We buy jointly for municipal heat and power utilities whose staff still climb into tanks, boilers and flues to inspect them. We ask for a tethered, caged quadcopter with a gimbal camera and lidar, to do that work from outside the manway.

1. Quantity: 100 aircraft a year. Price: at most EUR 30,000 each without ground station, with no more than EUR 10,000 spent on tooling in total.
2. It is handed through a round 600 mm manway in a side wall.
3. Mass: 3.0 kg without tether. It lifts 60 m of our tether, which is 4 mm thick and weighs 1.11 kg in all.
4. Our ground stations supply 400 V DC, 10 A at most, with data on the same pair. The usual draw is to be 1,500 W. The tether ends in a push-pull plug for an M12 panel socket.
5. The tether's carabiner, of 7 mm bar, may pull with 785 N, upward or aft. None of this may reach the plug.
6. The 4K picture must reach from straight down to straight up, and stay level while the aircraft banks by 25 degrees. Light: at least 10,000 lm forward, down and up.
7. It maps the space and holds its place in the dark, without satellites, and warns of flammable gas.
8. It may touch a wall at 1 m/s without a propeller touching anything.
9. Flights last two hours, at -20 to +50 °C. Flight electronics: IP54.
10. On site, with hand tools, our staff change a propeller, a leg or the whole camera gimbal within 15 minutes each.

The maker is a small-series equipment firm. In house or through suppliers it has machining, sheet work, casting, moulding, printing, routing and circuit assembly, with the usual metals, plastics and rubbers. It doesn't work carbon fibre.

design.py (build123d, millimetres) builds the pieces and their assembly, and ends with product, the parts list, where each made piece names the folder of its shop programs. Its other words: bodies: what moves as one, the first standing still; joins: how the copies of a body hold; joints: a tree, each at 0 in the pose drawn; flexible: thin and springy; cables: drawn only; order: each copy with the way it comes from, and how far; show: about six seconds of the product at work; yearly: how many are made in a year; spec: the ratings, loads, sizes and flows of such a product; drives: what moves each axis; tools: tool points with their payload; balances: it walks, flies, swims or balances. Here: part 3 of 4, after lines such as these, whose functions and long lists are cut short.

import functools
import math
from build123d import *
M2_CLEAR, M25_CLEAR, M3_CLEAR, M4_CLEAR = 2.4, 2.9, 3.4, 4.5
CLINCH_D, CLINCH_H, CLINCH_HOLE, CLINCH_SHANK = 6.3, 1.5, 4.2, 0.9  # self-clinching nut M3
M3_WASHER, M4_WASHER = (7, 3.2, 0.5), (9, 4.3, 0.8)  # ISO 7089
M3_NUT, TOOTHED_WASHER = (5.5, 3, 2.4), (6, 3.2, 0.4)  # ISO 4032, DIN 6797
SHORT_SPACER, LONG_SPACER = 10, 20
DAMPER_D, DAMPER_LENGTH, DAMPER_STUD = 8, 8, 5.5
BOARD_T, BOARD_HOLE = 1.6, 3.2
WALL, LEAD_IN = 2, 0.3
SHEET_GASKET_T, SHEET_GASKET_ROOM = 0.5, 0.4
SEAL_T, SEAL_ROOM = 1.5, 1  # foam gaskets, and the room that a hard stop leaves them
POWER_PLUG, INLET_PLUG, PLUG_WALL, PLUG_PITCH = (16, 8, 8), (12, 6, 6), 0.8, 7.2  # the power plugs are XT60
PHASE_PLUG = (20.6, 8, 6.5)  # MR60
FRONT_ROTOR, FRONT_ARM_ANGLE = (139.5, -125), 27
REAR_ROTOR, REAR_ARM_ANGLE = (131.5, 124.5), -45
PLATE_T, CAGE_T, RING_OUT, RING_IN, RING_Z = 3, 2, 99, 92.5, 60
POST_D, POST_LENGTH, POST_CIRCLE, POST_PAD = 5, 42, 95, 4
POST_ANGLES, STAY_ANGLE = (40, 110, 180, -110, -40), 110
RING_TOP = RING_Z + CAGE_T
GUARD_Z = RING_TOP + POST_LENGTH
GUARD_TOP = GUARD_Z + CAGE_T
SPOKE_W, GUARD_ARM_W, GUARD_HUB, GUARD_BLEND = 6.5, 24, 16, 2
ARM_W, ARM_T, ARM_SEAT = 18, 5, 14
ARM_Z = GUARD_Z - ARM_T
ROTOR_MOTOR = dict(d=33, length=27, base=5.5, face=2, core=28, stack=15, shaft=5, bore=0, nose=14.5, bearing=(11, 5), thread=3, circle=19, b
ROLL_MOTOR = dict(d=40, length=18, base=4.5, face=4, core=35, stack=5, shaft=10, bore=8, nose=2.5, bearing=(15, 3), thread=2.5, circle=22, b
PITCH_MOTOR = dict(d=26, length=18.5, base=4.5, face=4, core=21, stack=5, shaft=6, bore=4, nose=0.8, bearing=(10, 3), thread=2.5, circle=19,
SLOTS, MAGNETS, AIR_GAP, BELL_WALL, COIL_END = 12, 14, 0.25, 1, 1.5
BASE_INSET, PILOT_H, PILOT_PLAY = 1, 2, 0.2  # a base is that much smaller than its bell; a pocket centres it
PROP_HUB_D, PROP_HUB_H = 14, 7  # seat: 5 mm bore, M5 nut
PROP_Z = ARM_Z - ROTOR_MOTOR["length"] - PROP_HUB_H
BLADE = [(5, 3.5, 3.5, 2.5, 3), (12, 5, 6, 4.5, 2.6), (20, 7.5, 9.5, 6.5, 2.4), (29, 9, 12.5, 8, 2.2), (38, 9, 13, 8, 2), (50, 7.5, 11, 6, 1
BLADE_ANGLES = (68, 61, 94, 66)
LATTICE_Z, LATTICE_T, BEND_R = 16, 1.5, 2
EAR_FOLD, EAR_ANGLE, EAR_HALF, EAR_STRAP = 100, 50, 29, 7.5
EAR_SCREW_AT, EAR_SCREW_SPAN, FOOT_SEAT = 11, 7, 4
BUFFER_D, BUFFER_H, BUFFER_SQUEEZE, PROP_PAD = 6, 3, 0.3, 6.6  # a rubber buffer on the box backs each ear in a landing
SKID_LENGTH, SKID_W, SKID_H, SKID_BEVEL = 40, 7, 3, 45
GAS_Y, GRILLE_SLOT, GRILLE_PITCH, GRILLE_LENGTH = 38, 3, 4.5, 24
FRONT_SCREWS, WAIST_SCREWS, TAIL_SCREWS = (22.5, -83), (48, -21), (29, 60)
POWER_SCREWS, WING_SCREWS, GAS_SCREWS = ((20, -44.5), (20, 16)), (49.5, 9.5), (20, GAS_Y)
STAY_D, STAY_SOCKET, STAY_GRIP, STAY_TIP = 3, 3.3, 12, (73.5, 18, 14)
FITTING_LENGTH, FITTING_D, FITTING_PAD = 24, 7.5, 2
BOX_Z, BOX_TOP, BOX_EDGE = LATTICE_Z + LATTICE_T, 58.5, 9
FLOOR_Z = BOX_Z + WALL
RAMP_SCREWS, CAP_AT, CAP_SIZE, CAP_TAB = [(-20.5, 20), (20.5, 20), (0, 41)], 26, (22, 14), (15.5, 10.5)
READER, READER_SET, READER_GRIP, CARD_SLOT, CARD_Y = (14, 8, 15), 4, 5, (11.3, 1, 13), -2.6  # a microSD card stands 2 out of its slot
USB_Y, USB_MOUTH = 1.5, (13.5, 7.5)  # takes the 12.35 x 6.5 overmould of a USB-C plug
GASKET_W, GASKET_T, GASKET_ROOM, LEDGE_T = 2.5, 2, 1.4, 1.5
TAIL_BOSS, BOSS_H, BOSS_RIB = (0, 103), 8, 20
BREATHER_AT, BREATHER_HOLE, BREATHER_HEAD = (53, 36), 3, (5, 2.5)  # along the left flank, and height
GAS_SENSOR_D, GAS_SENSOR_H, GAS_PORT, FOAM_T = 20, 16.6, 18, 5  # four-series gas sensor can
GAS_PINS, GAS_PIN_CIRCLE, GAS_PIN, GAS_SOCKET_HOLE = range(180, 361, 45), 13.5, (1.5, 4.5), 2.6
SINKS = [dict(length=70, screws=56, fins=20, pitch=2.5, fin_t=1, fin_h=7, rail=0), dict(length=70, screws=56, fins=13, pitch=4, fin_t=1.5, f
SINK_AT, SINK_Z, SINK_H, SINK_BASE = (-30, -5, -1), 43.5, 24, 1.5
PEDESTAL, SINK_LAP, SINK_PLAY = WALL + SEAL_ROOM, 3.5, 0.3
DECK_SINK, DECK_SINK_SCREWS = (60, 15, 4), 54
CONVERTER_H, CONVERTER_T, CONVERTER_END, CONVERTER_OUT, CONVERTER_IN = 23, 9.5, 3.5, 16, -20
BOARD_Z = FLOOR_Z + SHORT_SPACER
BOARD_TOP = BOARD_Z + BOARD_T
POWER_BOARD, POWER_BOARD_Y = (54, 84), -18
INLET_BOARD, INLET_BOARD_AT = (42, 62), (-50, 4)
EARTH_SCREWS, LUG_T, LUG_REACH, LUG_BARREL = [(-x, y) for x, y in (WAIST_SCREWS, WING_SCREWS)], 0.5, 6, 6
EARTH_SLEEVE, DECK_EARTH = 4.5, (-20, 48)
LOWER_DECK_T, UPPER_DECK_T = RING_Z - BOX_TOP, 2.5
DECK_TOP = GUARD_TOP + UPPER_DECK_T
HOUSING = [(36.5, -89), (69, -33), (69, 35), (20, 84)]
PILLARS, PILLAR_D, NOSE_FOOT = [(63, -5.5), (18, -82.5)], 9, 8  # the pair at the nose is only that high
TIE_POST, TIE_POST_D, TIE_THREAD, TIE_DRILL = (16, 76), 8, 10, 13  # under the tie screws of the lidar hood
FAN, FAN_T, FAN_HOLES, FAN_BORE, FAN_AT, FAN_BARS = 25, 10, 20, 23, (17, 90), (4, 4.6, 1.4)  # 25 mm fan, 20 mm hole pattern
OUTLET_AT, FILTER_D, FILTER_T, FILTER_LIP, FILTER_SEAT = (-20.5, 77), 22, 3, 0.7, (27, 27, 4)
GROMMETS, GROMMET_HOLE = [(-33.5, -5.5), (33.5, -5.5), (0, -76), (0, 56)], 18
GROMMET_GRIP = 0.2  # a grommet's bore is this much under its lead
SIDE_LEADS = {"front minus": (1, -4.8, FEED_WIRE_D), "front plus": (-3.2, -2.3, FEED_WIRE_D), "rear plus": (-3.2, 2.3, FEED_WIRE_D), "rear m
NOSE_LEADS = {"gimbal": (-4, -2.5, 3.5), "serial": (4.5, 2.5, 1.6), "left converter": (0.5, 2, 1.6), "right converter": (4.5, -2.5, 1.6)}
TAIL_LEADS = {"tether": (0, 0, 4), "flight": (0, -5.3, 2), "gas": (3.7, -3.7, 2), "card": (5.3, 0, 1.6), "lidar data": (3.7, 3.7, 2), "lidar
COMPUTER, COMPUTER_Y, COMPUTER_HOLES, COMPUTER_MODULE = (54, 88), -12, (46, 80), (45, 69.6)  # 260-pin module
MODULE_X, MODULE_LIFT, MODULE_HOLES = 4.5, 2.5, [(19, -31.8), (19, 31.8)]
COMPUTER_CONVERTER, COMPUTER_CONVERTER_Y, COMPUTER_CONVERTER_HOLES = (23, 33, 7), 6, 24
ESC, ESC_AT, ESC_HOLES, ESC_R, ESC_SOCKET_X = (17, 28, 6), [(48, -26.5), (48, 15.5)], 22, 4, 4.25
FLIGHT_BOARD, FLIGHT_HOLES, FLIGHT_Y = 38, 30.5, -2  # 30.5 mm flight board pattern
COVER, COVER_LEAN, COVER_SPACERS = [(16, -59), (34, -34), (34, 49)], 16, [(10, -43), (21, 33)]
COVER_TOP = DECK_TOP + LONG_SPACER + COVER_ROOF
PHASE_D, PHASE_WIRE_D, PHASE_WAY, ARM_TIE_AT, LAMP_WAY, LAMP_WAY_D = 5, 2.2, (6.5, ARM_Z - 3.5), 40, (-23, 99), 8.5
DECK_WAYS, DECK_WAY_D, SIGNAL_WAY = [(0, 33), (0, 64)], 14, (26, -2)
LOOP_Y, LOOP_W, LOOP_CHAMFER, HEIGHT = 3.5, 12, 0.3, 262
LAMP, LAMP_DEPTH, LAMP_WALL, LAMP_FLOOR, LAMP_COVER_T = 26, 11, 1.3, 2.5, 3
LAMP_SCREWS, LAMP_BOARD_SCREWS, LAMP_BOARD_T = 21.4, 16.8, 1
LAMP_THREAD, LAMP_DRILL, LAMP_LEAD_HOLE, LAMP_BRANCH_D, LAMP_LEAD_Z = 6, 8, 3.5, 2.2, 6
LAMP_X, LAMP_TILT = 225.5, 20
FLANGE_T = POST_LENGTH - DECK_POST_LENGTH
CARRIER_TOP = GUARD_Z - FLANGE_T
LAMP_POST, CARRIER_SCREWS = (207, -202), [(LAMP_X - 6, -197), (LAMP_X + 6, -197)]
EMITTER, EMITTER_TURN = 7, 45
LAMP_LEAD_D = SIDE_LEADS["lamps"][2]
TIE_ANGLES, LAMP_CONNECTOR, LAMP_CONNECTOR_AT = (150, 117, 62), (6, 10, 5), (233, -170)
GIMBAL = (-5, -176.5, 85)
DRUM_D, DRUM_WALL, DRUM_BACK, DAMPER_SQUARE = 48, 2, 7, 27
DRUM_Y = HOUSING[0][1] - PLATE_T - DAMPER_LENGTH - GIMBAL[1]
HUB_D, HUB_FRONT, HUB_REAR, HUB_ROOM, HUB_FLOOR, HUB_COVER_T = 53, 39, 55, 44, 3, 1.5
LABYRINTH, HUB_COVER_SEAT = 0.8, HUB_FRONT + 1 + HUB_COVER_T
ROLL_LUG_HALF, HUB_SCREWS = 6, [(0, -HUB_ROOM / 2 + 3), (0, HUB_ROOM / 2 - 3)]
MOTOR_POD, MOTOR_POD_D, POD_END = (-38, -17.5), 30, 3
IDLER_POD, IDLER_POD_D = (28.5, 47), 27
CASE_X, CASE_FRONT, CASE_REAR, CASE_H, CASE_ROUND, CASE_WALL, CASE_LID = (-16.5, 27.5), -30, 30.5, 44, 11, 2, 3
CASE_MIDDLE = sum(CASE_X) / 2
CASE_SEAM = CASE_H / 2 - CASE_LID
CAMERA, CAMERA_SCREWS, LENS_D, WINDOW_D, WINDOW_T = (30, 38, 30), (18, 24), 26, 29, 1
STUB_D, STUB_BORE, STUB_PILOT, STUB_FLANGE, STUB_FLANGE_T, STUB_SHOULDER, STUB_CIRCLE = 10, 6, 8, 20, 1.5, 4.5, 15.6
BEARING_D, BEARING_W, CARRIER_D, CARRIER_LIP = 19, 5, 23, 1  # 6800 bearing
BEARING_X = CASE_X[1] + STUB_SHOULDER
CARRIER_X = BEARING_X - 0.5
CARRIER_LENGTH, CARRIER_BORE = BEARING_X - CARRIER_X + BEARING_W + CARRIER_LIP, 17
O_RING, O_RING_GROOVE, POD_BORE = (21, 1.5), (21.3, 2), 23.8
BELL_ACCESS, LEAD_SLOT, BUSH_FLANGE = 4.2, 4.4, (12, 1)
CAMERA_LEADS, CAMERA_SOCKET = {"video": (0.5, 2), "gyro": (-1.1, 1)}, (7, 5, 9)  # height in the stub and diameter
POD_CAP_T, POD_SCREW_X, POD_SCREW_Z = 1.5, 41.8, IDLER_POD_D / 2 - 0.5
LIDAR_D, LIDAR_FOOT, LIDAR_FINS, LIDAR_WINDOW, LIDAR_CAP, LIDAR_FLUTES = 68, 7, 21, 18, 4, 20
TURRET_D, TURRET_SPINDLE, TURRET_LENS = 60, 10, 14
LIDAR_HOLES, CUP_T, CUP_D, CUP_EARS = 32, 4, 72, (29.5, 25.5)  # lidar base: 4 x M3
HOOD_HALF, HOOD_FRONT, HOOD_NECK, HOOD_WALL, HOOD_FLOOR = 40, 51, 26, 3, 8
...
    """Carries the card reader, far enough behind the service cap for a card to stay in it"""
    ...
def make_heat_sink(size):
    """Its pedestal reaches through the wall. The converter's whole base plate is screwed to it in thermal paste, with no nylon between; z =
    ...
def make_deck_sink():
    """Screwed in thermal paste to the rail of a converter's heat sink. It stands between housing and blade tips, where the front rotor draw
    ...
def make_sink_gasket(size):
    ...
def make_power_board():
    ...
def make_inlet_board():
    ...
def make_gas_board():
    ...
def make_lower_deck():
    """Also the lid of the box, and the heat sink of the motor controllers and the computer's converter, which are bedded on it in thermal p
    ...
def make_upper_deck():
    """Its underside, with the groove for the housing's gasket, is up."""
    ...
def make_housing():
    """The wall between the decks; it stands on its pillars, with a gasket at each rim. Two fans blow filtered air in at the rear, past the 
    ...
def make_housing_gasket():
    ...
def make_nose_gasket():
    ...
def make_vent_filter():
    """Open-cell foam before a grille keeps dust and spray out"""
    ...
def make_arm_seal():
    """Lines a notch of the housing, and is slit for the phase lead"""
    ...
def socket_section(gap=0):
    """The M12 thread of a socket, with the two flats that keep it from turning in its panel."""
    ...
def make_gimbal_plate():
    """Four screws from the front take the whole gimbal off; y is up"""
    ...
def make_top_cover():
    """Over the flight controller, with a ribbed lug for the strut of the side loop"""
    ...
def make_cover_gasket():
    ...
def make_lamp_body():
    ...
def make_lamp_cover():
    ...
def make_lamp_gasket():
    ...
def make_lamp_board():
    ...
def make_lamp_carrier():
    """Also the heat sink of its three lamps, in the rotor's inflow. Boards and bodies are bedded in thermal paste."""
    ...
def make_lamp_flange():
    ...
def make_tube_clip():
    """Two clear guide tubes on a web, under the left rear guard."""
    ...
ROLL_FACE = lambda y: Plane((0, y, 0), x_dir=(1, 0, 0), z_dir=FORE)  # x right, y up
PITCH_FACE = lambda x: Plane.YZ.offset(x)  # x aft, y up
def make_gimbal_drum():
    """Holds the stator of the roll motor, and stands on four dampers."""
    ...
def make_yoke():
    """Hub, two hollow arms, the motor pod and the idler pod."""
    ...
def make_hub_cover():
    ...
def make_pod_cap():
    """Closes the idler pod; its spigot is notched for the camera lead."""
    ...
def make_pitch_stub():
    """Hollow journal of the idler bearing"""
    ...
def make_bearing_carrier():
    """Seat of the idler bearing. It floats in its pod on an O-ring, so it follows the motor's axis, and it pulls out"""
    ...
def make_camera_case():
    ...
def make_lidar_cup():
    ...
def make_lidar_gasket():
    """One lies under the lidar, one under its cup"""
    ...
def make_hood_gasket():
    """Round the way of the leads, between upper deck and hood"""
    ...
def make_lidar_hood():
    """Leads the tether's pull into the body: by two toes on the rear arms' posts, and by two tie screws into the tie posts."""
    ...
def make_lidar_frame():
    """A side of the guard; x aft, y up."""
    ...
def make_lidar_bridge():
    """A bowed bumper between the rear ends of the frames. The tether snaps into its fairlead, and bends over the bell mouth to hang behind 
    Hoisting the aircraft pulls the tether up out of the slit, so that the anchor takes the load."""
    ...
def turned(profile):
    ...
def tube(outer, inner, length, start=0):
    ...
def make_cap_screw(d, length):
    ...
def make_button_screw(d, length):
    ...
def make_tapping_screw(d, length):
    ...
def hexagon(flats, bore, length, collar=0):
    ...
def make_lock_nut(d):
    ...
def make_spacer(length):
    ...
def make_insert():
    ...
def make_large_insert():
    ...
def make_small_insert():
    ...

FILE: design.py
def make_clinch_nut():
    return turned([(1.5, -CLINCH_SHANK), (CLINCH_HOLE / 2, -CLINCH_SHANK), (CLINCH_HOLE / 2, 0), (CLINCH_D / 2, 0), (CLINCH_D / 2, CLINCH_H), (1.5, CLINCH_H)])


def make_buffer():
    return turned([(0, -BUFFER_H), (BUFFER_D / 2 - 0.5, -BUFFER_H), (BUFFER_D / 2, 0), (0, 0)])


def make_breather():
    """Its barb snaps behind the wall, whose outside is z = 0."""
    (head, high), neck = BREATHER_HEAD, BREATHER_HOLE / 2 - 0.02
    return turned([(0, -WALL - 1.5), (neck - 0.3, -WALL - 1.5), (neck + 0.35, -WALL), (neck, -WALL), (neck, 0), (head / 2, 0), (head / 2, high - 0.8), (head / 2 - 0.8, high), (0, high)])


def make_o_ring():
    with BuildPart() as ring:
        Torus(sum(O_RING) / 2, O_RING[1] / 2)
    return ring.part


def plug_outline(size, inset=0):
    """Keyed by two cut corners."""
    with BuildSketch() as sketch:
        Rectangle(*size[:2])
        chamfer(sketch.vertices().group_by(Axis.X)[0], size[1] / 3)
        if inset:
            offset(amount=-inset, kind=Kind.INTERSECTION)
    return sketch.sketch


def plug_socket(size):
    with BuildPart() as socket:
        extrude(plug_outline(size), size[2], dir=UP)
        extrude(plug_outline(size, PLUG_WALL), size[2], dir=UP, mode=SUB)
    return socket.part


def make_plug(size):
    """z = 0 is the floor of its socket."""
    with BuildPart() as plug:
        extrude(plug_outline(size, PLUG_WALL - 0.01), size[2], dir=UP)
        extrude(Pos(0, 0, size[2]) * plug_outline(size), size[2], dir=UP)
    return plug.part


def make_damper():
    """Silicone bobbin: a tapped plate at z = 0, a stud on top."""
    r, top = DAMPER_D / 2, DAMPER_LENGTH
    return turned([(0, 4), (1.5, 4), (1.5, 0), (r, 0), (r, 2), (r - 0.7, top / 2), (r, top - 2), (r, top), (1.5, top), (1.5, top + DAMPER_STUD), (0, top + DAMPER_STUD)])


def make_grommet(bore, hole, wall, lip):
    bore, neck, rim = bore / 2, hole / 2, hole / 2 + lip
    return turned([(bore, -lip), (rim, -lip), (rim, 0), (neck, 0), (neck, wall), (rim, wall), (rim, wall + lip), (bore, wall + lip)])


def make_deck_grommet(leads):
    """A blind grommet, punched a little under the size of each lead and slit to lay it in."""
    with BuildPart() as grommet:
        add(make_grommet(0, GROMMET_HOLE, LOWER_DECK_T, 1))
        for x, y, d in leads.values():
            with Locations((x, y)):
                Hole((d - GROMMET_GRIP) / 2)
    return grommet.part

def make_stub_bush():
    """Grips the camera's leads at its inner end, and lets them bend at the other, where its flange keeps the bearing on."""
    r, end, (flange, thick) = STUB_BORE / 2 + 0.15, STUB_SHOULDER + BEARING_W, BUSH_FLANGE
    with BuildPart() as bush:
        add(turned([(0, 0), (r, 0), (r, end), (flange / 2, end), (flange / 2, end + thick), (r - 0.6, end + thick), (r - 0.6, STUB_SHOULDER), (0, STUB_SHOULDER)]))
        for y, d in CAMERA_LEADS.values():
            with Locations((0, y)):
                Hole(d / 2 - 0.05)
    return bush.part


def make_fan():
    """The screws form their M3 threads in its corner holes."""
    with BuildPart() as fan:
        with BuildSketch():
            RectangleRounded(FAN, FAN, 2.5)
            Circle(FAN_BORE / 2, mode=SUB)
            with Locations(*square(FAN_HOLES)):
                Circle(1.5, mode=SUB)
        extrude(amount=FAN_T)
        with Locations((0, 0, FAN_T)):
            Cylinder(6, FAN_T - 0.5, align=TOP)
            Box(FAN - 1, 1.2, 1, align=TOP)
            Box(1.2, FAN - 1, 1, align=TOP)
        with Locations((0, 0, FAN_T / 2 - 0.5)), PolarLocations(8.2, 5):
            Box(5.2, 6.5, 0.6, rotation=(50, 0, 0))
    return fan.part


def make_earth_lug():
    """Toothed ring terminal with an upright crimp barrel."""
    with BuildPart() as lug:
        with BuildSketch():
            Circle(3.2)
            add(strip((0, 0), (-LUG_REACH, 0), 2.8))
            Circle(BOARD_HOLE / 2, mode=SUB)
        extrude(amount=LUG_T)
        add(Pos(-LUG_REACH, 0) * tube(2.8, 1.7, LUG_BARREL))
    return lug.part


def make_cable_tie():
    """Round a guard's rim and the lamp lead under it; x points away from the rotor."""
    width, high = RING_OUT - RING_IN + 0.6, CAGE_T + LAMP_LEAD_D + 0.3
    with BuildPart() as tie:
        with BuildSketch(Plane.XZ):
            with Locations((RING_IN + width / 2 - 0.6, CAGE_T - high / 2)):
                RectangleRounded(width + 1.6, high + 1.6, 1.5)
                Rectangle(width, high, mode=SUB)
        extrude(amount=1.25, both=True)
        with Locations((RING_IN - 1, 0, CAGE_T - high / 2)):
            Box(3, 4, 4, align=(Align.MAX, Align.CENTER, Align.CENTER))
    return tie.part


def make_arm_tie():
    """Round an arm, its spoke and the phase lead under them; its head lies on top."""
    inside = whole([(GUARD_ARM_W / 2 + 0.1, GUARD_TOP), (GUARD_ARM_W / 2 + 0.1, GUARD_Z - 0.1), (ARM_W / 2 + 0.1, ARM_Z - 0.1), (PHASE_D / 4, ARM_Z - PHASE_D - 0.3)])
    with BuildPart() as tie:
        with BuildSketch(Plane.YZ):
            add(outline(inside))
            offset(amount=0.8)
            add(outline(inside), mode=SUB)
        extrude(amount=1.25, both=True)
        with Locations((0, 0, GUARD_TOP)):
            Box(4, 4, 3, align=BOTTOM)
    return tie.part


def motor_levels(m):
    """Where the stator stack starts, and where the two bearings stand."""
    room = m["length"] - m["face"]
    return (m["base"] + room - m["stack"]) / 2, (2, room - 1 - m["bearing"][1])


def stator_core(m):
    with BuildSketch() as core:
        Circle(m["bearing"][0] / 2 + 1.5)
        for k in range(SLOTS):
            Rectangle(m["core"] / 2 - 0.4, m["core"] / 18, rotation=k * 360 / SLOTS, align=(Align.MIN, Align.CENTER))
            add(sector(m["core"] / 2 - 0.7, m["core"] / 2, k * 360 / SLOTS - 12, k * 360 / SLOTS + 12))
    return core.sketch


def make_stator(m, open_base=False):
    """Base, bearing tube and the twelve teeth; z = 0 is the mounting face."""
    start, seats = motor_levels(m)
    outer, width = m["bearing"]
    with BuildPart() as stator:
        with BuildSketch():
            Circle((m["d"] - BASE_INSET) / 2)
            if open_base:
                with PolarLocations(m["d"] / 2, 4):
                    Circle(m["d"] / 4.6, mode=SUB)
        extrude(amount=m["base"])
        Cylinder(outer / 2 + 1, seats[1] + width, align=BOTTOM)
        extrude(Pos(0, 0, start) * stator_core(m), m["stack"])
        Hole(outer / 2 - 0.8)
        Cylinder(outer / 2, seats[0] + width, align=BOTTOM, mode=SUB)
        with Locations((0, 0, seats[1])):
            Cylinder(outer / 2, width, align=BOTTOM, mode=SUB)
        with Locations(*bolt_circle(m["circle"])):
            Cylinder(m["thread"] / 2, m["base"], align=BOTTOM, mode=SUB)
    return stator.part


def make_winding(m):
    start, _ = motor_levels(m)
    inner, outer = m["bearing"][0] / 2 + 1.5, m["core"] / 2 - 0.9
    with BuildPart() as winding:
        with BuildSketch(Plane.XY.offset(start - COIL_END)):
            for k in range(SLOTS):
                add(sector(inner + 0.1, outer, k * 360 / SLOTS - 13, k * 360 / SLOTS + 13))
        extrude(amount=m["stack"] + 2 * COIL_END)
        add(tube(2 * inner + 1.6, 2 * inner - 0.6, COIL_END - 0.4, start - COIL_END + 0.2))
        extrude(Pos(0, 0, start) * stator_core(m), m["stack"], mode=SUB)
    return winding.part


def make_motor_bearing(m):
    (outer, width), bore = m["bearing"], m["shaft"] + 0.04
    a, b = bore / 2 + 0.7, outer / 2 - 0.7
    return turned([(bore / 2, 0), (a, 0), (a, 0.3), (b, 0.3), (b, 0), (outer / 2, 0), (outer / 2, width), (b, width), (b, width - 0.3), (a, width - 0.3), (a, width), (bore / 2, width)])


def make_bell(m):
    """Flux ring with fourteen magnets, and its closed face."""
    start, _ = motor_levels(m)
    room = m["length"] - m["face"]
    with BuildPart() as bell:
        add(tube(m["d"], m["d"] - 2 * BELL_WALL, m["length"] - m["base"] - 0.5, m["base"] + 0.5))
        add(tube(m["d"], 0, m["face"], room))
        chamfer(bell.edges().filter_by(GeomType.CIRCLE).group_by(Axis.Z)[-1], 1)
        with BuildSketch(Plane.XY.offset(start)):
            for k in range(MAGNETS):
                add(sector(m["core"] / 2 + AIR_GAP, m["d"] / 2 - BELL_WALL / 2, k * 360 / MAGNETS - 10, k * 360 / MAGNETS + 10))
        extrude(amount=m["stack"])
        Hole(m["shaft"] / 2)
        if m["bell_thread"]:
            with Locations(*[(x, y, m["length"]) for x, y in bolt_circle(m["bell_circle"])]):
                Cylinder(m["bell_thread"] / 2, m["face"], align=TOP, mode=SUB)
    return bell.part


def make_motor_shaft(m):
    """With its retainer and the collar under the bell; in the gimbal it is hollow and its nose centres what it turns, in a rotor it is threaded for the propeller's nut."""
    _, seats = motor_levels(m)
    room, r, top = m["length"] - m["face"], m["shaft"] / 2, m["length"] + m["nose"]
    with BuildPart() as shaft:
        add(turned([(0, 1), (r + 0.6, 1), (r + 0.6, seats[0] - 0.05), (r, seats[0] - 0.05), (r, room - 0.95), (r + 0.6, room - 0.95), (r + 0.6, room), (r, room), (r, top), (0, top)]))
        with Locations((0, 0, top)):
            Hole(*((m["bore"] / 2, top) if m["bore"] else (0.8, 3)))
    return shaft.part


def make_propeller(hand):
    """hand 1 turns anticlockwise, seen from above."""
    def section(radius, lead, trail, rise, thick):
        nose, tail = Vector(radius, hand * lead, (PROP_HUB_H + rise) / 2), Vector(radius, -hand * trail, (PROP_HUB_H - rise) / 2)
        at = lambda share, lift: nose + (tail - nose) * share + Vector(0, 0, lift * thick)
        upper = Edge.make_spline([at(0, 0), at(0.1, 0.42), at(0.35, 0.7), at(0.7, 0.5), at(1, 0)], parameters=[0, 1, 2.5, 4.5, 6])
        lower = Edge.make_spline([at(1, 0), at(0.7, -0.12), at(0.35, -0.28), at(0.1, -0.25), at(0, 0)], parameters=[0, 1.5, 3.5, 5, 6])
        return Wire([upper, lower])

    blade = Solid.make_loft([section(*row) for row in BLADE])
    with BuildPart() as propeller:
        Cylinder(PROP_HUB_D / 2, PROP_HUB_H, align=BOTTOM)
        with PolarLocations(0, 3):
            add(blade)
        Hole(ROTOR_MOTOR["shaft"] / 2 + 0.03)
    return propeller.part


def module(size, holes, parts, hole=BOARD_HOLE):
    """A bought board with its larger parts: (x, y, length, width, height) each."""
    with BuildPart() as unit:
        with BuildSketch():
            RectangleRounded(*size, 2)
        extrude(amount=BOARD_T)
        for x, y, *block in parts:
            with Locations((x, y, BOARD_T)):
                Box(*block, align=BOTTOM)
        if holes:
            with Locations(*holes):
                Hole(hole / 2)
    return unit.part


def make_modem():
    return module((38, 52), [(-x, y + 6) for x, y in WING_HOLES], [(0, -4, 14, 14, 2), (-12, 8, 9, 12, 9), (11, 0, 10, 16, 7), (0, 22, 12, 5, 5), (-12, -14, 5, 12, 5)])


def make_gimbal_controller():
    return module((53, 22), pair((FRONT_SCREWS[0], 0)), [(0, -3, 10, 10, 1.5), (-12, -3, 6, 6, 1), (12, -3, 6, 6, 1), (-9, 8, 12, 4.5, 4.5), (9, 8, 12, 4.5, 4.5)])


def make_network_switch():
    return module((66, 18), pair((TAIL_SCREWS[0], 0)), [(0, -3, 9, 9, 1.2), (-15, -3, 13, 8, 4), (15, -3, 13, 8, 4), *[(x, 6, 11, 4.5, 4.5) for x in (-14, 0, 14)]])


def make_flight_controller():
    return module((FLIGHT_BOARD, FLIGHT_BOARD), square(FLIGHT_HOLES), [(0, 0, 14, 14, 1.5), (0, -12, 5, 5, 1), (0, 16, 16, 4.5, 4.5), (-16, 0, 4.5, 12, 4.5), (16, 0, 4.5, 12, 4.5)])


def make_camera_imu():
    return module((14, 12), [], [(0, -2, 4, 4, 1), (0, 4, 8, 3, 2)])


def make_computer_carrier():
    with BuildPart() as carrier:
        add(module(COMPUTER, square(*COMPUTER_HOLES), [(-21, 0, 6, 70, 5), (0, -40, 22, 5, 5), (0, 40, 22, 5, 5)]))
        with Locations(*[(x + MODULE_X, y, BOARD_T) for x, y in MODULE_HOLES]):
            Cylinder(2.5, MODULE_LIFT, align=BOTTOM)
            Hole(1.25, 2 * MODULE_LIFT)
    return carrier.part


def make_computer_module():
    """GPU module under its finned sink and fan."""
    w, length = COMPUTER_MODULE
    with BuildPart() as unit:
        Box(w, length, BOARD_T, align=BOTTOM)
        Box(w - 5, length - 12, 4.5, align=BOTTOM)
        with Locations(*MODULE_HOLES):
            Hole(M25_CLEAR / 2)
        with Locations((0, 0, 4.5)):
            with GridLocations(0, 4, 1, 15):
                Box(w - 5, 1.2, 13, align=BOTTOM)
            Cylinder(18, 14, align=BOTTOM, mode=SUB)
            Cylinder(7, 12, align=BOTTOM)
            with PolarLocations(11.5, 7):
                Box(10.5, 0.8, 10, rotation=(0, 0, 25), align=BOTTOM)
    return unit.part


def make_motor_controller():
    """Its metal base lies at z = 0."""
    with BuildPart() as unit:
        with BuildSketch():
            RectangleRounded(*ESC[:2], ESC_R)
        extrude(amount=ESC[2])
        add(FEED_SOCKET * plug_socket(POWER_PLUG))
        add(PHASE_SOCKET * plug_socket(PHASE_PLUG))
        with Locations((0, -ESC_HOLES / 2), (0, ESC_HOLES / 2)):
            Cylinder(1.5, 5, align=BOTTOM, mode=SUB)
    return unit.part


def make_computer_converter():
    """Its base plate lies at z = 0."""
    with BuildPart() as unit:
        Box(*COMPUTER_CONVERTER, align=BOTTOM)
        chamfer(unit.edges().group_by(Axis.Z)[-1], 1)
        with Locations(*COMPUTER_CONVERTER_TAPS):
            Cylinder(1.5, 5.5, align=BOTTOM, mode=SUB)
    return unit.part


def make_converter(sink, sockets=()):
    """Its base plate lies at z = 0, its body below."""
    with BuildPart() as unit:
        Box(sink["screws"] + 2 * CONVERTER_END, CONVERTER_H, CONVERTER_T, align=TOP)
        chamfer(unit.edges().group_by(Axis.Z)[0], 1)
        with Locations(*pair((sink["screws"] / 2, 0))):
            Cylinder(1.5, 7, align=TOP, mode=SUB)
        for place, size in sockets:
            add(place * plug_socket(size))
    return unit.part


def make_gas_sensor():
    with BuildPart() as sensor:
        Cylinder(GAS_SENSOR_D / 2, GAS_SENSOR_H, align=BOTTOM)
        with Locations(*[(x, y, GAS_SENSOR_H) for x, y in GAS_SOCKETS]):
            Cylinder(GAS_PIN[0] / 2, GAS_PIN[1], align=BOTTOM)
    return sensor.part


def make_pin_socket():
    """Slit into four spring fingers. Its shoulder lies on the board, whose underside is z = 0."""
    bore, barrel, top = GAS_PIN[0] / 2, GAS_SOCKET_HOLE / 2 - 0.03, GAS_PIN[1] + 0.5
    with BuildPart() as socket:
        add(turned([(bore, 0), (barrel, 0), (barrel, BOARD_T), (barrel + 0.3, BOARD_T), (barrel + 0.3, BOARD_T + 0.5), (bore + 0.2, BOARD_T + 0.5), (bore + 0.2, top), (bore - 0.02, top), (bore - 0.02, top - 1.5), (bore, top - 2)]))
        with Locations((0, 0, BOARD_T + 0.5)), PolarLocations(0, 2, angular_range=180):
            Box(GAS_SOCKET_HOLE, 0.25, top, align=BOTTOM, mode=SUB)
    return socket.part


def make_card_reader():
    with BuildPart() as reader:
        Box(*READER, align=BOTTOM)
        with BuildSketch():
            with Locations((0, USB_Y)):
                SlotOverall(8.4, 2.6)  # USB-C
        extrude(amount=7, mode=SUB)
        with Locations((0, CARD_Y)):
            Box(*CARD_SLOT, align=BOTTOM, mode=SUB)  # microSD
    return reader.part


def make_lamp_connector():
    with BuildPart() as connector:
        Box(*LAMP_CONNECTOR, align=TOP)
        chamfer(connector.edges().group_by(Axis.Z)[0], 0.8)
    return connector.part


def make_emitter():
    with BuildPart() as emitter:
        Box(EMITTER, EMITTER, 1.2, rotation=(0, 0, EMITTER_TURN), align=BOTTOM)
    return emitter.part


def make_camera_block():
    w, length, high = CAMERA
    with BuildPart() as camera:
        Box(w, length - 4, high)
        add(rod((0, 0, 0), (0, CASE_FRONT + CASE_WALL + 1, 0), LENS_D))
        Box(w - 6, length / 2, high - 2, align=(Align.CENTER, Align.MIN, Align.CENTER))
        with Locations((0, length / 2, 0)):
            Box(*CAMERA_SOCKET, align=(Align.CENTER, Align.MIN, Align.CENTER))
        add(rod((0, CASE_FRONT, 0), (0, CASE_FRONT + CASE_WALL + 4, 0), LENS_D - 2, LENS_D - 14), mode=SUB)
        with Locations(*[(x, y, high / 2) for x, y in square(*CAMERA_SCREWS)]):
            Cylinder(1, 4, align=TOP, mode=SUB)
    return camera.part


def make_lidar_body():
    with BuildPart() as body:
        Cylinder(LIDAR_D / 2, LIDAR_FOOT + LIDAR_FINS, align=BOTTOM)
        with Locations((0, 0, LIDAR_FOOT - 1)), PolarLocations(LIDAR_D / 2 + 1.8, LIDAR_FLUTES):
            Cylinder(5, LIDAR_FINS - 3, align=BOTTOM, mode=SUB)
        with Locations(*square(LIDAR_HOLES)):
            Cylinder(1.5, 6, align=BOTTOM, mode=SUB)
        Cylinder(7, 8, align=TOP)
        with Locations((0, 0, LIDAR_FOOT + LIDAR_FINS)):
            Hole(TURRET_SPINDLE / 2 + 0.03, TURRET_SPINDLE + 0.1)
    return body.part


def make_lidar_turret():
    """Spins inside the window, with the lenses of its lasers and detectors"""
    floor = LIDAR_FOOT + LIDAR_FINS
    with BuildPart() as turret:
        add(tube(TURRET_SPINDLE, 0, TURRET_SPINDLE + 1, floor - TURRET_SPINDLE))
        add(tube(TURRET_D, 0, LIDAR_WINDOW - 1, floor + 0.5))
        with Locations(*[facing((x, TURRET_D / 2, floor + LIDAR_WINDOW / 2), AFT) for x, _ in pair((TURRET_LENS / 2 + 1, 0))]):
            Hole(TURRET_LENS / 2, 8)
    return turret.part


def make_lidar_window():
    return tube(LIDAR_D - 1, TURRET_D + 2, LIDAR_WINDOW, LIDAR_FOOT + LIDAR_FINS)


def make_lidar_cap():
    with BuildPart() as cap:
        add(tube(LIDAR_D, 0, LIDAR_CAP, LIDAR_FOOT + LIDAR_FINS + LIDAR_WINDOW))
        chamfer(cap.edges().sort_by(Axis.Z)[-1], 1)
    return cap.part


def make_tether_socket():
    """Push-pull socket, M12 x 1, mounted from behind; z = 0 is the panel's face."""
    with BuildPart() as socket:
        extrude(Pos(0, 0, -HOOD_WALL) * socket_section(), HOOD_WALL + SOCKET_NOSE)
        with Locations((0, 0, -HOOD_WALL)):
            Cylinder(SOCKET_FLANGE / 2, 1.5, align=TOP)
            Cylinder(SOCKET_D / 2, SOCKET_DEPTH - HOOD_WALL, align=TOP)
        with Locations((0, 0, SOCKET_NOSE)):
            Hole(4.5, 9.5)
        with Locations(facing((0, 0, -SOCKET_DEPTH), DOWN)):
            Hole(4, 4.5)
    return socket.part


def make_rear_plug():
    """Ends the inlet board's lead in the back of the tether socket. It passes the holes of both decks and the hood."""
    r, end = REAR_PLUG[0] / 2, -SOCKET_DEPTH - REAR_PLUG[1]
    return turned([(0, end), (r, end), (r, -SOCKET_DEPTH), (4.01, -SOCKET_DEPTH), (4.01, 4.5 - SOCKET_DEPTH), (0, 4.5 - SOCKET_DEPTH)])


def make_gimbal_connector():
    """Bulkhead socket, M12 x 1; z = 0 is the panel's face."""
    with BuildPart() as socket:
        Cylinder(SOCKET_FLANGE / 2, 1.5, align=BOTTOM)
        extrude(socket_section(), -GIMBAL_SOCKET_DEPTH)
        with Locations(facing((0, 0, -GIMBAL_SOCKET_DEPTH), DOWN)):
            Hole(4, 4.5)
    return socket.part


def make_gimbal_plug():
    """Ends the gimbal's and the camera's lead; z = 0 is the back of its socket."""
    return turned([(0, -GIMBAL_PLUG[1]), (GIMBAL_PLUG[0] / 2, -GIMBAL_PLUG[1]), (GIMBAL_PLUG[0] / 2, 0), (4.01, 0), (4.01, 4.5), (0, 4.5)])


def make_tether_plug():
    return turned([(0, SOCKET_NOSE - 9.5), (4.51, SOCKET_NOSE - 9.5), (4.51, SOCKET_NOSE), (5.5, SOCKET_NOSE), (5.5, 12), (4.8, 12), (4.8, 14), (5.3, 14), (5.3, PLUG_LENGTH), (0, PLUG_LENGTH)])


def make_plug_boot():
    return turned([(0, PLUG_LENGTH), (5.5, PLUG_LENGTH), (5.5, 30), (3.2, 42), (TETHER_D / 2, 42), (TETHER_D / 2, 30), (0, 30)])


# Where the pieces stand
FLIP = Rot(180, 0, 0)
G = Pos(*GIMBAL)
at_z = lambda points, z, towards=UP: [facing((x, y, z), towards) for x, y in points]
on = lambda place, points, z=0, over=False: [place * Pos(x, y, z) * (FLIP if over else Pos()) for x, y in points]


def left_and_right(rotor, z, thickness):
    """A plate on the left rotor, and the same plate turned over on the right one."""
    return [Pos(-rotor[0], rotor[1], z), Pos(*rotor, z + thickness) * Rot(0, 180, 0)]


def post_places(angles):
    return [rotor * Rot(0, 0, a) * Pos(POST_CIRCLE, 0) for rotor in ROTORS for a in angles]


MOTORS = [rotor * Pos(0, 0, ARM_Z) * FLIP for rotor in ROTORS]
PROPELLERS = [Pos(*spot(rotor, z=PROP_Z)) * Rot(0, 0, angle) for rotor, angle in zip(ROTORS, BLADE_ANGLES)]
FITTINGS = [rotor * Pos(STAY_START.X, side * STAY_START.Y, RING_Z) * Rot(0, 0, side * STAY_HEADING) for rotor in ROTORS for side in (1, -1)]
STAY_MOUTHS = [(Vector(spot(fitting * Pos(0, 0, -FITTING_PAD / 2) * Rot(0, STAY_SLOPE, 0), FITTING_LENGTH)), Vector(spot(CORNERS[k // 2], STAY_TIP[0], (1, -1)[k % 2] * STAY_TIP[1], STAY_TIP[2]))) for k, fitting in enumerate(FITTINGS)]
STAYS = [facing(a, b - a) * Pos(0, 0, -STAY_GRIP) for a, b in STAY_MOUTHS]  # each rod bottoms in its fitting
PLAIN_POSTS = [a for a in POST_ANGLES if abs(a) != STAY_ANGLE]
ROLL = G * ROLL_FACE(DRUM_Y - DRUM_BACK).location
PITCH = G * PITCH_FACE(MOTOR_POD[0] + POD_END).location
STUB = G * PITCH_FACE(CASE_X[1]).location
DRUM, HUB = G * ROLL_FACE(DRUM_Y).location, G * ROLL_FACE(HUB_COVER_SEAT).location
LID = G * Pos(CASE_MIDDLE, 0, CASE_SEAM)
GIMBAL_SOCKET = DRUM * Pos(0, 0, -DAMPER_LENGTH)
GIMBAL_PLUG_AT = GIMBAL_SOCKET * Pos(0, 0, -GIMBAL_SOCKET_DEPTH)
FANS = [inlet * Pos(0, 0, WALL) for inlet in INLETS]
CONVERTERS = [place * Rot(0, 0, turn) for place, turn in zip(SINK_PLACES, (0, 180, 0))]
CONTROLLERS = [Pos(x, y, RING_Z) * Rot(0, 0, 180 * (x < 0)) for x, y in pair(*ESC_AT)]
FEED_PLUGS, PHASE_PLUGS = ([place * socket for place in CONTROLLERS] for socket in (FEED_SOCKET, PHASE_SOCKET))
BUS_PLUGS, INLET_PLUGS = ([converter * place for converter in CONVERTERS[:2]] for place, _ in CONVERTER_SOCKETS)
SIDEWAYS = lambda points, x: [facing((side * x, y, z), (side, 0, 0)) for side in (-1, 1) for y, z in points]
SHORT_SPACERS = pair(*POWER_SCREWS, WAIST_SCREWS, WING_SCREWS, FRONT_SCREWS, TAIL_SCREWS)
GAS_BOARD_Z, COMPUTER_Z, FLIGHT_Z = FLOOR_Z + LONG_SPACER, RING_Z + SHORT_SPACER, DECK_TOP + DAMPER_LENGTH
MODULE = Pos(MODULE_X, COMPUTER_Y, COMPUTER_Z + BOARD_T + MODULE_LIFT)
EARTH_LUGS = [*[(x, y, BOARD_TOP) for x, y in EARTH_SCREWS], (*DECK_EARTH, RING_Z + TOOTHED_WASHER[2] + M3_NUT[2])]

if __name__ == "__main__":
    insert, short_spacer, long_spacer, damper, lock_nut = make_insert(), make_spacer(SHORT_SPACER), make_spacer(LONG_SPACER), make_damper(), make_lock_nut(3)
    earth_lug, lamp_connector, lamp_grommet = make_earth_lug(), make_lamp_connector(), make_grommet(LAMP_BRANCH_D - GROMMET_GRIP, LAMP_LEAD_HOLE, LAMP_WALL, 0.6)
    button, cap, tapping = make_button_screw, make_cap_screw, make_tapping_screw
    front_guard, rear_guard, front_ring, rear_ring, arm = make_front_guard(), make_rear_guard(), make_front_ring(), make_rear_ring(), make_arm()
    ring_post, deck_post, stay, fitting, foot, skid = make_ring_post(), make_deck_post(), make_stay(), make_stay_fitting(), make_foot(), make_skid()
    stator, winding, bell, motor_bearing = make_stator(ROTOR_MOTOR, open_base=True), make_winding(ROTOR_MOTOR), make_bell(ROTOR_MOTOR), make_motor_bearing(ROTOR_MOTOR)
    shaft, ccw_propeller, cw_propeller, propeller_nut = make_motor_shaft(ROTOR_MOTOR), make_propeller(1), make_propeller(-1), make_lock_nut(5)
    sink_gasket, converter, side_grommet, controller, tie = make_sink_gasket(SINKS[0]), make_converter(SINKS[0], CONVERTER_SOCKETS), make_deck_grommet(SIDE_LEADS), make_motor_controller(), make_cable_tie()
    lamp_body, lamp_cover, lamp_board, emitter, lamp_carrier, lamp_flange = make_lamp_body(), make_lamp_cover(), make_lamp_board(), make_emitter(), make_lamp_carrier(), make_lamp_flange()
    roll_bearing, pitch_bearing, lidar_frame, vent_filter = make_motor_bearing(ROLL_MOTOR), make_motor_bearing(PITCH_MOTOR), make_lidar_frame(), make_vent_filter()
    fan, arm_seal, arm_tie, lamp_gasket, lead_grommet = make_fan(), make_arm_seal(), make_arm_tie(), make_lamp_gasket(), make_grommet(LAMP_LEAD_D - GROMMET_GRIP, LAMP_WAY_D, WALL, 1)
    large_insert, small_insert, small_washer, large_washer, clinch_nut = make_large_insert(), make_small_insert(), tube(*M3_WASHER), tube(*M4_WASHER), make_clinch_nut()
    buffer, earth_sleeve, pin_socket, power_plug, inlet_plug = make_buffer(), tube(EARTH_SLEEVE, BOARD_HOLE, WALL), make_pin_socket(), make_plug(POWER_PLUG), make_plug(INLET_PLUG)
    tie_post, housing_gasket, lidar_gasket = make_tie_post(), make_housing_gasket(), make_lidar_gasket()
    deck_sink, phase_plug, socket_nut = make_deck_sink(), make_plug(PHASE_PLUG), hexagon(*SOCKET_NUT)
    assembly = Compound(children=[
        Pos() * make_box(),  # Box-1
        Pos() * make_lattice(),  # Belly lattice-1
        *[corner * foot for corner in CORNERS],  # Foot
        *[p * button(3, 8) for corner in CORNERS for p in on(corner * EAR, EAR_SCREWS, -FOOT_SEAT, over=True)],  # Foot screw
        *[p * clinch_nut for corner in CORNERS for p in on(corner * EAR, EAR_SCREWS, LATTICE_T)],  # Ear nut
        *[corner * EAR * Pos(EAR_SCREW_AT, 0, BUFFER_SEAT) * buffer for corner in CORNERS],  # Buffer
        *[corner * Pos(EAR_FOLD + SKID_W / 2, 0, LATTICE_Z) * Rot(90, 0, 0) * skid for corner in CORNERS],  # Skid
        *[p * insert for p in at_z(BOX_BOSSES, BOX_TOP)],  # Box insert
        *[Pos(x, y, BOX_Z) * earth_sleeve for x, y in EARTH_SCREWS],  # Earth sleeve
        BREATHER * make_breather(),  # Breather-1
        *[p * cap(3, 8) for p in at_z(LATTICE_SCREWS, LATTICE_Z, DOWN)],  # Lattice screw
        *[p * cap(3, 6) for p in at_z(FLOOR_SCREWS, BOX_Z, DOWN)],  # Belly screw
        *[Pos(x, y, FLOOR_Z) * short_spacer for x, y in SHORT_SPACERS],  # Board spacer
        *[Pos(x, y, FLOOR_Z) * long_spacer for x, y in pair(GAS_SCREWS)],  # Gas board spacer
        Pos(0, POWER_BOARD_Y, BOARD_Z) * make_power_board(),  # Power board-1
        Pos(*INLET_BOARD_AT, BOARD_Z) * make_inlet_board(),  # Inlet board-1
        Pos(-INLET_BOARD_AT[0], INLET_BOARD_AT[1] - 6, BOARD_Z) * make_modem(),  # Modem-1
        Pos(0, FRONT_SCREWS[1], BOARD_Z) * make_gimbal_controller(),  # Gimbal controller-1
        Pos(0, TAIL_SCREWS[1], BOARD_Z) * make_network_switch(),  # Network switch-1
        *[p * button(3, 6) for p in at_z([s for s in SHORT_SPACERS if s not in EARTH_SCREWS], BOARD_TOP)],  # Board screw
        *[Pos(point) * earth_lug for point in EARTH_LUGS],  # Earth lug
        *[Pos(x, y, z + LUG_T) * button(3, 6) for x, y, z in EARTH_LUGS[:2]],  # Earth screw
        Pos(0, GAS_Y, FLOOR_Z) * make_vent_foam(),  # Vent foam-1
        Pos(0, GAS_Y, GAS_BOARD_Z - GAS_SENSOR_H) * make_gas_sensor(),  # Gas sensor-1
        Pos(0, GAS_Y, GAS_BOARD_Z) * make_gas_board(),  # Gas board-1
        *[Pos(x, GAS_Y + y, GAS_BOARD_Z) * pin_socket for x, y in GAS_SOCKETS],  # Pin socket
        *[p * button(3, 6) for p in at_z(pair(GAS_SCREWS), GAS_BOARD_Z + BOARD_T)],  # Gas board screw
        SINK_PLACES[0] * make_heat_sink(SINKS[0]),  # Left heat sink-1
        SINK_PLACES[1] * make_heat_sink(SINKS[1]),  # Right heat sink-1
        SINK_PLACES[2] * make_heat_sink(SINKS[2]),  # Tail heat sink-1
        *[flank * sink_gasket for flank in FLANKS[:2]],  # Sink gasket

        FLANKS[2] * make_sink_gasket(SINKS[2]),  # Tail sink gasket-1
        *[p * converter for p in CONVERTERS[:2]],  # Converter
        CONVERTERS[2] * make_converter(SINKS[2]),  # Lidar converter-1
        *[p * cap(3, 10) for place, sink in zip(CONVERTERS, SINKS) for p in on(place, pair((sink["screws"] / 2, 0)), PEDESTAL + SINK_BASE)],  # Heat sink screw
        *[p * deck_sink for p in DECK_SINKS],  # Deck sink
        *[p * button(3, 8) for place in DECK_SINKS for p in on(place, pair((DECK_SINK_SCREWS / 2, 0)), DECK_SINK[2])],  # Deck sink screw
        *[p * power_plug for p in BUS_PLUGS + FEED_PLUGS],  # Power plug
        *[p * inlet_plug for p in INLET_PLUGS],  # Inlet plug
        *[p * phase_plug for p in PHASE_PLUGS],  # Phase plug
        RAMP * Pos(0, 0, WALL) * make_port_holder(),  # Port holder-1
        *[p * insert for p in on(RAMP, RAMP_SCREWS, WALL, over=True)],  # Port insert
        RAMP * Pos(0, CAP_AT, WALL + READER_SET) * make_card_reader(),  # Card reader-1
        *[p * cap(3, 6) for p in on(RAMP, RAMP_SCREWS, over=True)],  # Ramp screw
        RAMP * Pos(0, CAP_AT) * make_service_cap(),  # Service cap-1
        Pos(0, 0, BOX_TOP - GASKET_ROOM) * make_box_gasket(),  # Box gasket-1

        Pos(0, 0, BOX_TOP) * make_lower_deck(),  # Lower deck-1
        *[p * side_grommet for p in left_and_right(GROMMETS[1], BOX_TOP, LOWER_DECK_T)],  # Side grommet
        Pos(*GROMMETS[2], BOX_TOP) * make_deck_grommet(NOSE_LEADS),  # Nose grommet-1
        Pos(*GROMMETS[3], BOX_TOP) * make_deck_grommet(TAIL_LEADS),  # Tail grommet-1
        Pos(*DECK_EARTH, BOX_TOP) * FLIP * button(3, 10),  # Earth stud-1
        Pos(*DECK_EARTH, RING_Z) * tube(*TOOTHED_WASHER),  # Earth washer-1
        Pos(*DECK_EARTH, RING_Z + TOOTHED_WASHER[2]) * hexagon(*M3_NUT),  # Earth nut-1
        Pos(EARTH_LUGS[2]) * Pos(0, 0, LUG_T) * lock_nut,  # Earth lock nut-1
        *[Pos(x, y, RING_Z) * tie_post for x, y in pair(TIE_POST)],  # Tie post
        *[p * button(4, 10) for p in at_z(pair(TIE_POST), BOX_TOP, DOWN)],  # Tie post screw
        *[p * button(3, 8) for p in at_z(BOX_BOSSES[:-1], RING_TOP)],  # Ring tab screw
        Pos(*TAIL_BOSS, RING_Z) * button(3, 6),  # Tail screw-1
        *[Pos(x, y, RING_Z) * deck_post for x, y in DECK_POSTS],  # Deck post
        *[p * button(3, 8) for p in at_z(DECK_POSTS, BOX_TOP, DOWN)],  # Deck post screw
        *[Pos(x, y, RING_Z) * short_spacer for x, y in COMPUTER_SCREWS],  # Computer spacer
        *[p * button(3, 6) for p in at_z(COMPUTER_SCREWS, BOX_TOP, DOWN)],  # Computer spacer screw
        Pos(0, COMPUTER_Y, COMPUTER_Z) * make_computer_carrier(),  # Computer carrier-1
        MODULE * make_computer_module(),  # Computer module-1
        *[p * cap(2.5, 5) for p in on(MODULE, MODULE_HOLES, BOARD_T)],  # Module screw
        *[p * button(3, 6) for p in at_z(COMPUTER_SCREWS, COMPUTER_Z + BOARD_T)],  # Computer screw
        *[p * controller for p in CONTROLLERS],  # Motor controller
        *[p * button(3, 6) for p in at_z(ESC_SCREWS, BOX_TOP, DOWN)],  # Controller screw
        Pos(0, COMPUTER_CONVERTER_Y, RING_Z) * make_computer_converter(),  # Computer converter-1
        *[p * button(3, 6) for p in at_z(COMPUTER_CONVERTER_SCREWS, BOX_TOP, DOWN)],  # Computer converter screw
        Pos() * make_housing(),  # Housing-1
        *[Pos(0, 0, z) * housing_gasket for z in (RING_Z, GUARD_TOP + SEAL_ROOM - SEAL_T)],  # Housing gasket
        ROLL_FACE(HOUSING[0][1] + SEAL_ROOM).location * Pos(*GIMBAL[::2]) * make_nose_gasket(),  # Nose gasket-1
        *[p * FLIP * vent_filter for p in INLETS + OUTLETS],  # Vent filter
        *[p * fan for p in FANS],  # Fan
        *[p * button(3, 12) for place in FANS for p in on(place, FAN_SCREWS, -WALL - FILTER_SEAT[2], over=True)],  # Fan screw
        *[SIDE_WALL(side, LAMP_WAY) * lead_grommet for side in (-1, 1)],  # Lead grommet
        *[p * arm_seal for p in ARM_SEALS],  # Arm seal
        *[p * insert for p in at_z(pair(*PILLARS), RING_Z, DOWN) + at_z(pair(PILLARS[0]), GUARD_TOP)],  # Housing insert
        *[facing(point, FORE) * small_insert for point in NOSE_SCREWS],  # Nose insert
        *[p * button(3, 6) for p in at_z(pair(*PILLARS), BOX_TOP, DOWN)],  # Housing screw

        *[p * front_guard for p in left_and_right(FRONT_ROTOR, GUARD_Z, CAGE_T)],  # Front guard
        *[rotor * Pos(0, 0, GUARD_Z) * rear_guard for rotor in ROTORS[2:]],  # Rear guard
        *[p * front_ring for p in left_and_right(FRONT_ROTOR, RING_Z, CAGE_T)],  # Front ring
        *[p * rear_ring for p in left_and_right(REAR_ROTOR, RING_Z, CAGE_T)],  # Rear ring
        *[rotor * Pos(0, 0, ARM_Z) * arm for rotor in ROTORS],  # Arm
        *[p * Pos(0, 0, RING_TOP) * ring_post for p in post_places(POST_ANGLES)],  # Ring post
        *[p * Pos(0, 0, GUARD_TOP) * button(3, 8) for p in post_places(POST_ANGLES)],  # Guard screw
        *[p * Pos(0, 0, RING_Z) * FLIP * button(3, 8) for p in post_places(PLAIN_POSTS)],  # Ring screw
        *[p * fitting for p in FITTINGS],  # Stay fitting
        *[p * stay for p in STAYS],  # Stay
        *[p * Pos(0, 0, -FITTING_PAD) * FLIP * button(3, 10) for p in FITTINGS],  # Stay screw
        *[p * stator for p in MOTORS],  # Motor stator
        *[p * winding for p in MOTORS],  # Motor winding
        *[p * Pos(0, 0, z) * motor_bearing for p in MOTORS for z in motor_levels(ROTOR_MOTOR)[1]],  # Motor bearing
        *[p * bell for p in MOTORS],  # Motor bell
        *[p * shaft for p in MOTORS],  # Motor shaft
        *[p * button(3, 12) for rotor in ROTORS for p in on(rotor, bolt_circle(ROTOR_MOTOR["circle"]), GUARD_TOP)],  # Motor screw
        *[rotor * Pos(ARM_TIE_AT, 0) * arm_tie for rotor in ROTORS],  # Arm tie
        *[PROPELLERS[k] * ccw_propeller for k in (0, 3)],  # Propeller CCW
        *[PROPELLERS[k] * cw_propeller for k in (1, 2)],  # Propeller CW
        *[p * FLIP * propeller_nut for p in PROPELLERS],  # Propeller nut
        Pos(0, 0, GUARD_Z) * make_tube_clip(),  # Tube clip-1

        *[p * lamp_flange for p in left_and_right(FRONT_ROTOR, CARRIER_TOP, FLANGE_T)],  # Lamp flange
        *[Pos(side * LAMP_X, 0) * lamp_carrier for side in (-1, 1)],  # Lamp carrier
        *[p * button(3, 10) for p in at_z(pair(LAMP_POST, *CARRIER_SCREWS), GUARD_TOP)],  # Carrier screw
        *[Pos(x, y, RING_TOP) * deck_post for x, y in pair(LAMP_POST)],  # Lamp post
        *[p * cap(3, 8) for p in at_z(pair(LAMP_POST), RING_Z, DOWN)],  # Lamp post screw
        *[p * lamp_body for p in LAMPS],  # Lamp body
        *[p * Pos(0, 0, LAMP_FLOOR) * lamp_board for p in LAMPS],  # Lamp board
        *[p * Pos(0, 0, LAMP_FLOOR + LAMP_BOARD_T) * emitter for p in LAMPS],  # Emitter
        *[p * cap(2, 8) for lamp in LAMPS for p in on(lamp, pair((LAMP_BOARD_SCREWS / 2, 0)), LAMP_FLOOR + LAMP_BOARD_T)],  # Lamp board screw
        *[p * LAMP_LEAD * FLIP * lamp_grommet for p in LAMPS],  # Lamp grommet
        *[p * Pos(0, 0, LAMP_DEPTH + (SHEET_GASKET_ROOM - SHEET_GASKET_T) / 2) * lamp_gasket for p in LAMPS],  # Lamp gasket
        *[p * Pos(0, 0, LAMP_DEPTH + SHEET_GASKET_ROOM) * lamp_cover for p in LAMPS],  # Lamp cover
        *[p * cap(2, 8) for lamp in LAMPS for p in on(lamp, square(LAMP_SCREWS), LAMP_DEPTH + SHEET_GASKET_ROOM + LAMP_COVER_T)],  # Lamp cover screw
        *[rotor * Rot(0, 0, side * a) * Pos(0, 0, GUARD_Z) * tie for rotor, side in zip(ROTORS, (1, -1)) for a in TIE_ANGLES],  # Cable tie
        *[Pos(x, y, GUARD_Z) * lamp_connector for x, y in pair(LAMP_CONNECTOR_AT)],  # Lamp connector

        Pos(0, 0, DECK_TOP) * Rot(0, 180, 0) * make_upper_deck(),  # Upper deck-1
        *[p * button(3, 16) for p in at_z([post for post in DECK_POSTS if post not in TOE_POSTS], DECK_TOP)],  # Arm screw
        *[p * button(3, 6) for p in at_z(pair(PILLARS[0]), DECK_TOP)],  # Upper deck screw
        *[Pos(x, y, DECK_TOP) * damper for x, y in FLIGHT_SCREWS],  # Flight damper
        *[p * button(3, 6) for p in at_z(FLIGHT_SCREWS, GUARD_TOP, DOWN)],  # Flight damper screw
        Pos(0, FLIGHT_Y, FLIGHT_Z) * make_flight_controller(),  # Flight controller-1
        *[Pos(x, y, FLIGHT_Z + BOARD_T) * lock_nut for x, y in FLIGHT_SCREWS],  # Flight nut
        *[Pos(x, y, DECK_TOP) * long_spacer for x, y in pair(*COVER_SPACERS)],  # Cover spacer
        *[p * button(3, 8) for p in at_z(pair(*COVER_SPACERS), GUARD_TOP, DOWN)],  # Cover spacer screw
        Pos(0, 0, DECK_TOP) * make_cover_gasket(),  # Cover gasket-1
        Pos() * make_top_cover(),  # Top cover-1
        *[p * button(3, 8) for p in at_z(pair(*COVER_SPACERS), COVER_TOP)],  # Cover screw
        Pos(0, LOOP_Y + PLATE_T, 0) * Rot(90, 0, 0) * make_side_loop(),  # Side loop-1
        *[facing((x, LOOP_Y - LATTICE_T, z), FORE) * button(3, 5) for x, z in LOOP_THREADS],  # Loop screw
        *[facing((x, LOOP_Y + PLATE_T, z), AFT) * button(3, 8) for x, z in STRUT_HOLES],  # Strut screw
        *[facing((x, LOOP_Y, z), AFT) * insert for x, z in STRUT_HOLES],  # Strut insert

        Pos() * make_lidar_hood(),  # Lidar hood-1
        *[p * insert for p in on(LIDAR, CUP_SCREWS, -CUP_T)],  # Hood insert
        *[p * large_insert for p in SIDEWAYS(FRAME_SCREWS, HOOD_HALF)],  # Frame insert
        Pos(*DECK_WAYS[1], DECK_TOP + SEAL_ROOM - SEAL_T) * make_hood_gasket(),  # Hood gasket-1
        *[LIDAR * Pos(0, 0, z - SEAL_ROOM) * lidar_gasket for z in (0, -CUP_T)],  # Lidar gasket
        *[p * small_washer for p in at_z(TOE_POSTS, DECK_TOP + TOE_H)],  # Toe washer
        *[p * cap(3, 30) for p in at_z(TOE_POSTS, DECK_TOP + TOE_H + M3_WASHER[2])],  # Toe screw
        *[p * large_washer for p in at_z(pair(TIE_POST), TIE_SEAT)],  # Tie washer
        *[p * cap(4, TIE_SCREW) for p in at_z(pair(TIE_POST), TIE_SEAT + M4_WASHER[2])],  # Tie screw
        SOCKET * make_tether_socket(),  # Tether socket-1
        SOCKET * socket_nut,  # Socket nut-1
        SOCKET * make_rear_plug(),  # Rear plug-1
        SOCKET * make_tether_plug(),  # Tether plug-1
        SOCKET * make_plug_boot(),  # Plug boot-1
        LIDAR * make_lidar_cup(),  # Lidar cup-1
        LIDAR * make_lidar_body(),  # Lidar body-1
        LIDAR * make_lidar_turret(),  # Lidar turret-1
        LIDAR * make_lidar_window(),  # Lidar window-1
        LIDAR * make_lidar_cap(),  # Lidar cap-1
        *[p * button(3, 8) for p in on(LIDAR, square(LIDAR_HOLES), -CUP_T, over=True)],  # Lidar screw
        *[p * cap(3, 8) for p in on(LIDAR, CUP_SCREWS)],  # Cup screw
        *[Plane.YZ.offset(x).location * lidar_frame for x in (-HOOD_HALF - FRAME_T, HOOD_HALF)],  # Lidar frame
        *[p * button(4, 12) for p in SIDEWAYS(FRAME_SCREWS, HOOD_HALF + FRAME_T)],  # Frame screw
        *[p * button(3, 8) for p in SIDEWAYS(BRIDGE_SCREWS, HOOD_HALF + FRAME_T)],  # Bridge screw
        Pos(0, BRIDGE_Y, BRIDGE_Z) * make_lidar_bridge(),  # Lidar bridge-1
        *[p * insert for p in SIDEWAYS(BRIDGE_SCREWS, HOOD_HALF)],  # Bridge insert
        facing((-HOOD_HALF, *ANCHOR_AT), RIGHT) * make_anchor_pin(),  # Tether anchor-1
        *[p * button(4, 12) for p in SIDEWAYS([ANCHOR_AT], HOOD_HALF + FRAME_T)],  # Anchor screw

        G * make_gimbal_drum(),  # Gimbal drum-1
        *[p * insert for p in on(DRUM, square(DAMPER_SQUARE), over=True)],  # Drum insert
        *[p * damper for p in on(DRUM, square(DAMPER_SQUARE), -DAMPER_LENGTH)],  # Gimbal damper
        *[p * button(3, 6) for p in on(DRUM, square(DAMPER_SQUARE), -DAMPER_LENGTH - PLATE_T, over=True)],  # Gimbal screw
        ROLL_FACE(HOUSING[0][1]).location * Pos(0, GIMBAL[2]) * make_gimbal_plate(),  # Gimbal plate-1
        *[facing(point, FORE) * Pos(0, 0, PLATE_T) * button(2.5, 8) for point in NOSE_SCREWS],  # Gimbal plate screw
        GIMBAL_SOCKET * make_gimbal_connector(),  # Gimbal connector-1
        GIMBAL_SOCKET * Pos(0, 0, -PLATE_T) * FLIP * socket_nut,  # Connector nut-1
        GIMBAL_PLUG_AT * make_gimbal_plug(),  # Gimbal plug-1
        ROLL * Rot(0, 0, 45) * make_stator(ROLL_MOTOR),  # Roll stator-1
        ROLL * Rot(0, 0, 45) * make_winding(ROLL_MOTOR),  # Roll winding-1
        *[ROLL * Pos(0, 0, z) * roll_bearing for z in motor_levels(ROLL_MOTOR)[1]],  # Roll bearing
        *[p * button(2.5, 10) for p in on(DRUM, bolt_circle(ROLL_MOTOR["circle"], 0), over=True)],  # Roll stator screw
        ROLL * make_bell(ROLL_MOTOR),  # Roll bell-1
        ROLL * make_motor_shaft(ROLL_MOTOR),  # Roll shaft-1
        G * make_yoke(),  # Yoke-1
        *[p * button(2.5, 6) for p in on(ROLL, bolt_circle(ROLL_MOTOR["bell_circle"]), ROLL_MOTOR["length"] + HUB_FLOOR)],  # Hub screw
        HUB * Pos(0, 0, HUB_COVER_T) * make_hub_cover(),  # Hub cover-1
        *[p * tapping(2.2, 6.5) for p in on(HUB, HUB_SCREWS, HUB_COVER_T)],  # Hub cover screw
        PITCH * make_stator(PITCH_MOTOR),  # Pitch stator-1
        PITCH * make_winding(PITCH_MOTOR),  # Pitch winding-1
        *[PITCH * Pos(0, 0, z) * pitch_bearing for z in motor_levels(PITCH_MOTOR)[1]],  # Pitch bearing
        *[p * button(2.5, 6) for p in on(G * PITCH_FACE(MOTOR_POD[0]).location, PITCH_SCREWS, over=True)],  # Pitch stator screw
        G * PITCH_FACE(CARRIER_X).location * make_bearing_carrier(),  # Bearing carrier-1
        G * PITCH_FACE(CARRIER_X + CARRIER_LENGTH / 2).location * make_o_ring(),  # Carrier O-ring-1
        G * PITCH_FACE(BEARING_X).location * tube(BEARING_D, 13, BEARING_W),  # Idler outer ring-1
        G * PITCH_FACE(IDLER_POD[1] - POD_CAP_T).location * make_pod_cap(),  # Pod cap-1
        G * Pos(POD_SCREW_X, 0, POD_SCREW_Z) * tapping(2.2, 6.5),  # Pod screw-1
        PITCH * Rot(0, 0, 45) * make_bell(PITCH_MOTOR),  # Pitch bell-1
        PITCH * make_motor_shaft(PITCH_MOTOR),  # Pitch shaft-1
        G * make_camera_case(),  # Camera case-1
        *[p * cap(2, 5) for p in on(G * PITCH_FACE(CASE_X[0]).location, bolt_circle(PITCH_MOTOR["bell_circle"], 0), CASE_WALL)],  # Pitch bell screw
        STUB * Rot(0, 0, 45) * make_pitch_stub(),  # Pitch stub-1
        STUB * make_stub_bush(),  # Stub bush-1
        *[p * tapping(2.2, 6.5) for p in on(STUB, bolt_circle(STUB_CIRCLE), STUB_FLANGE_T)],  # Stub screw
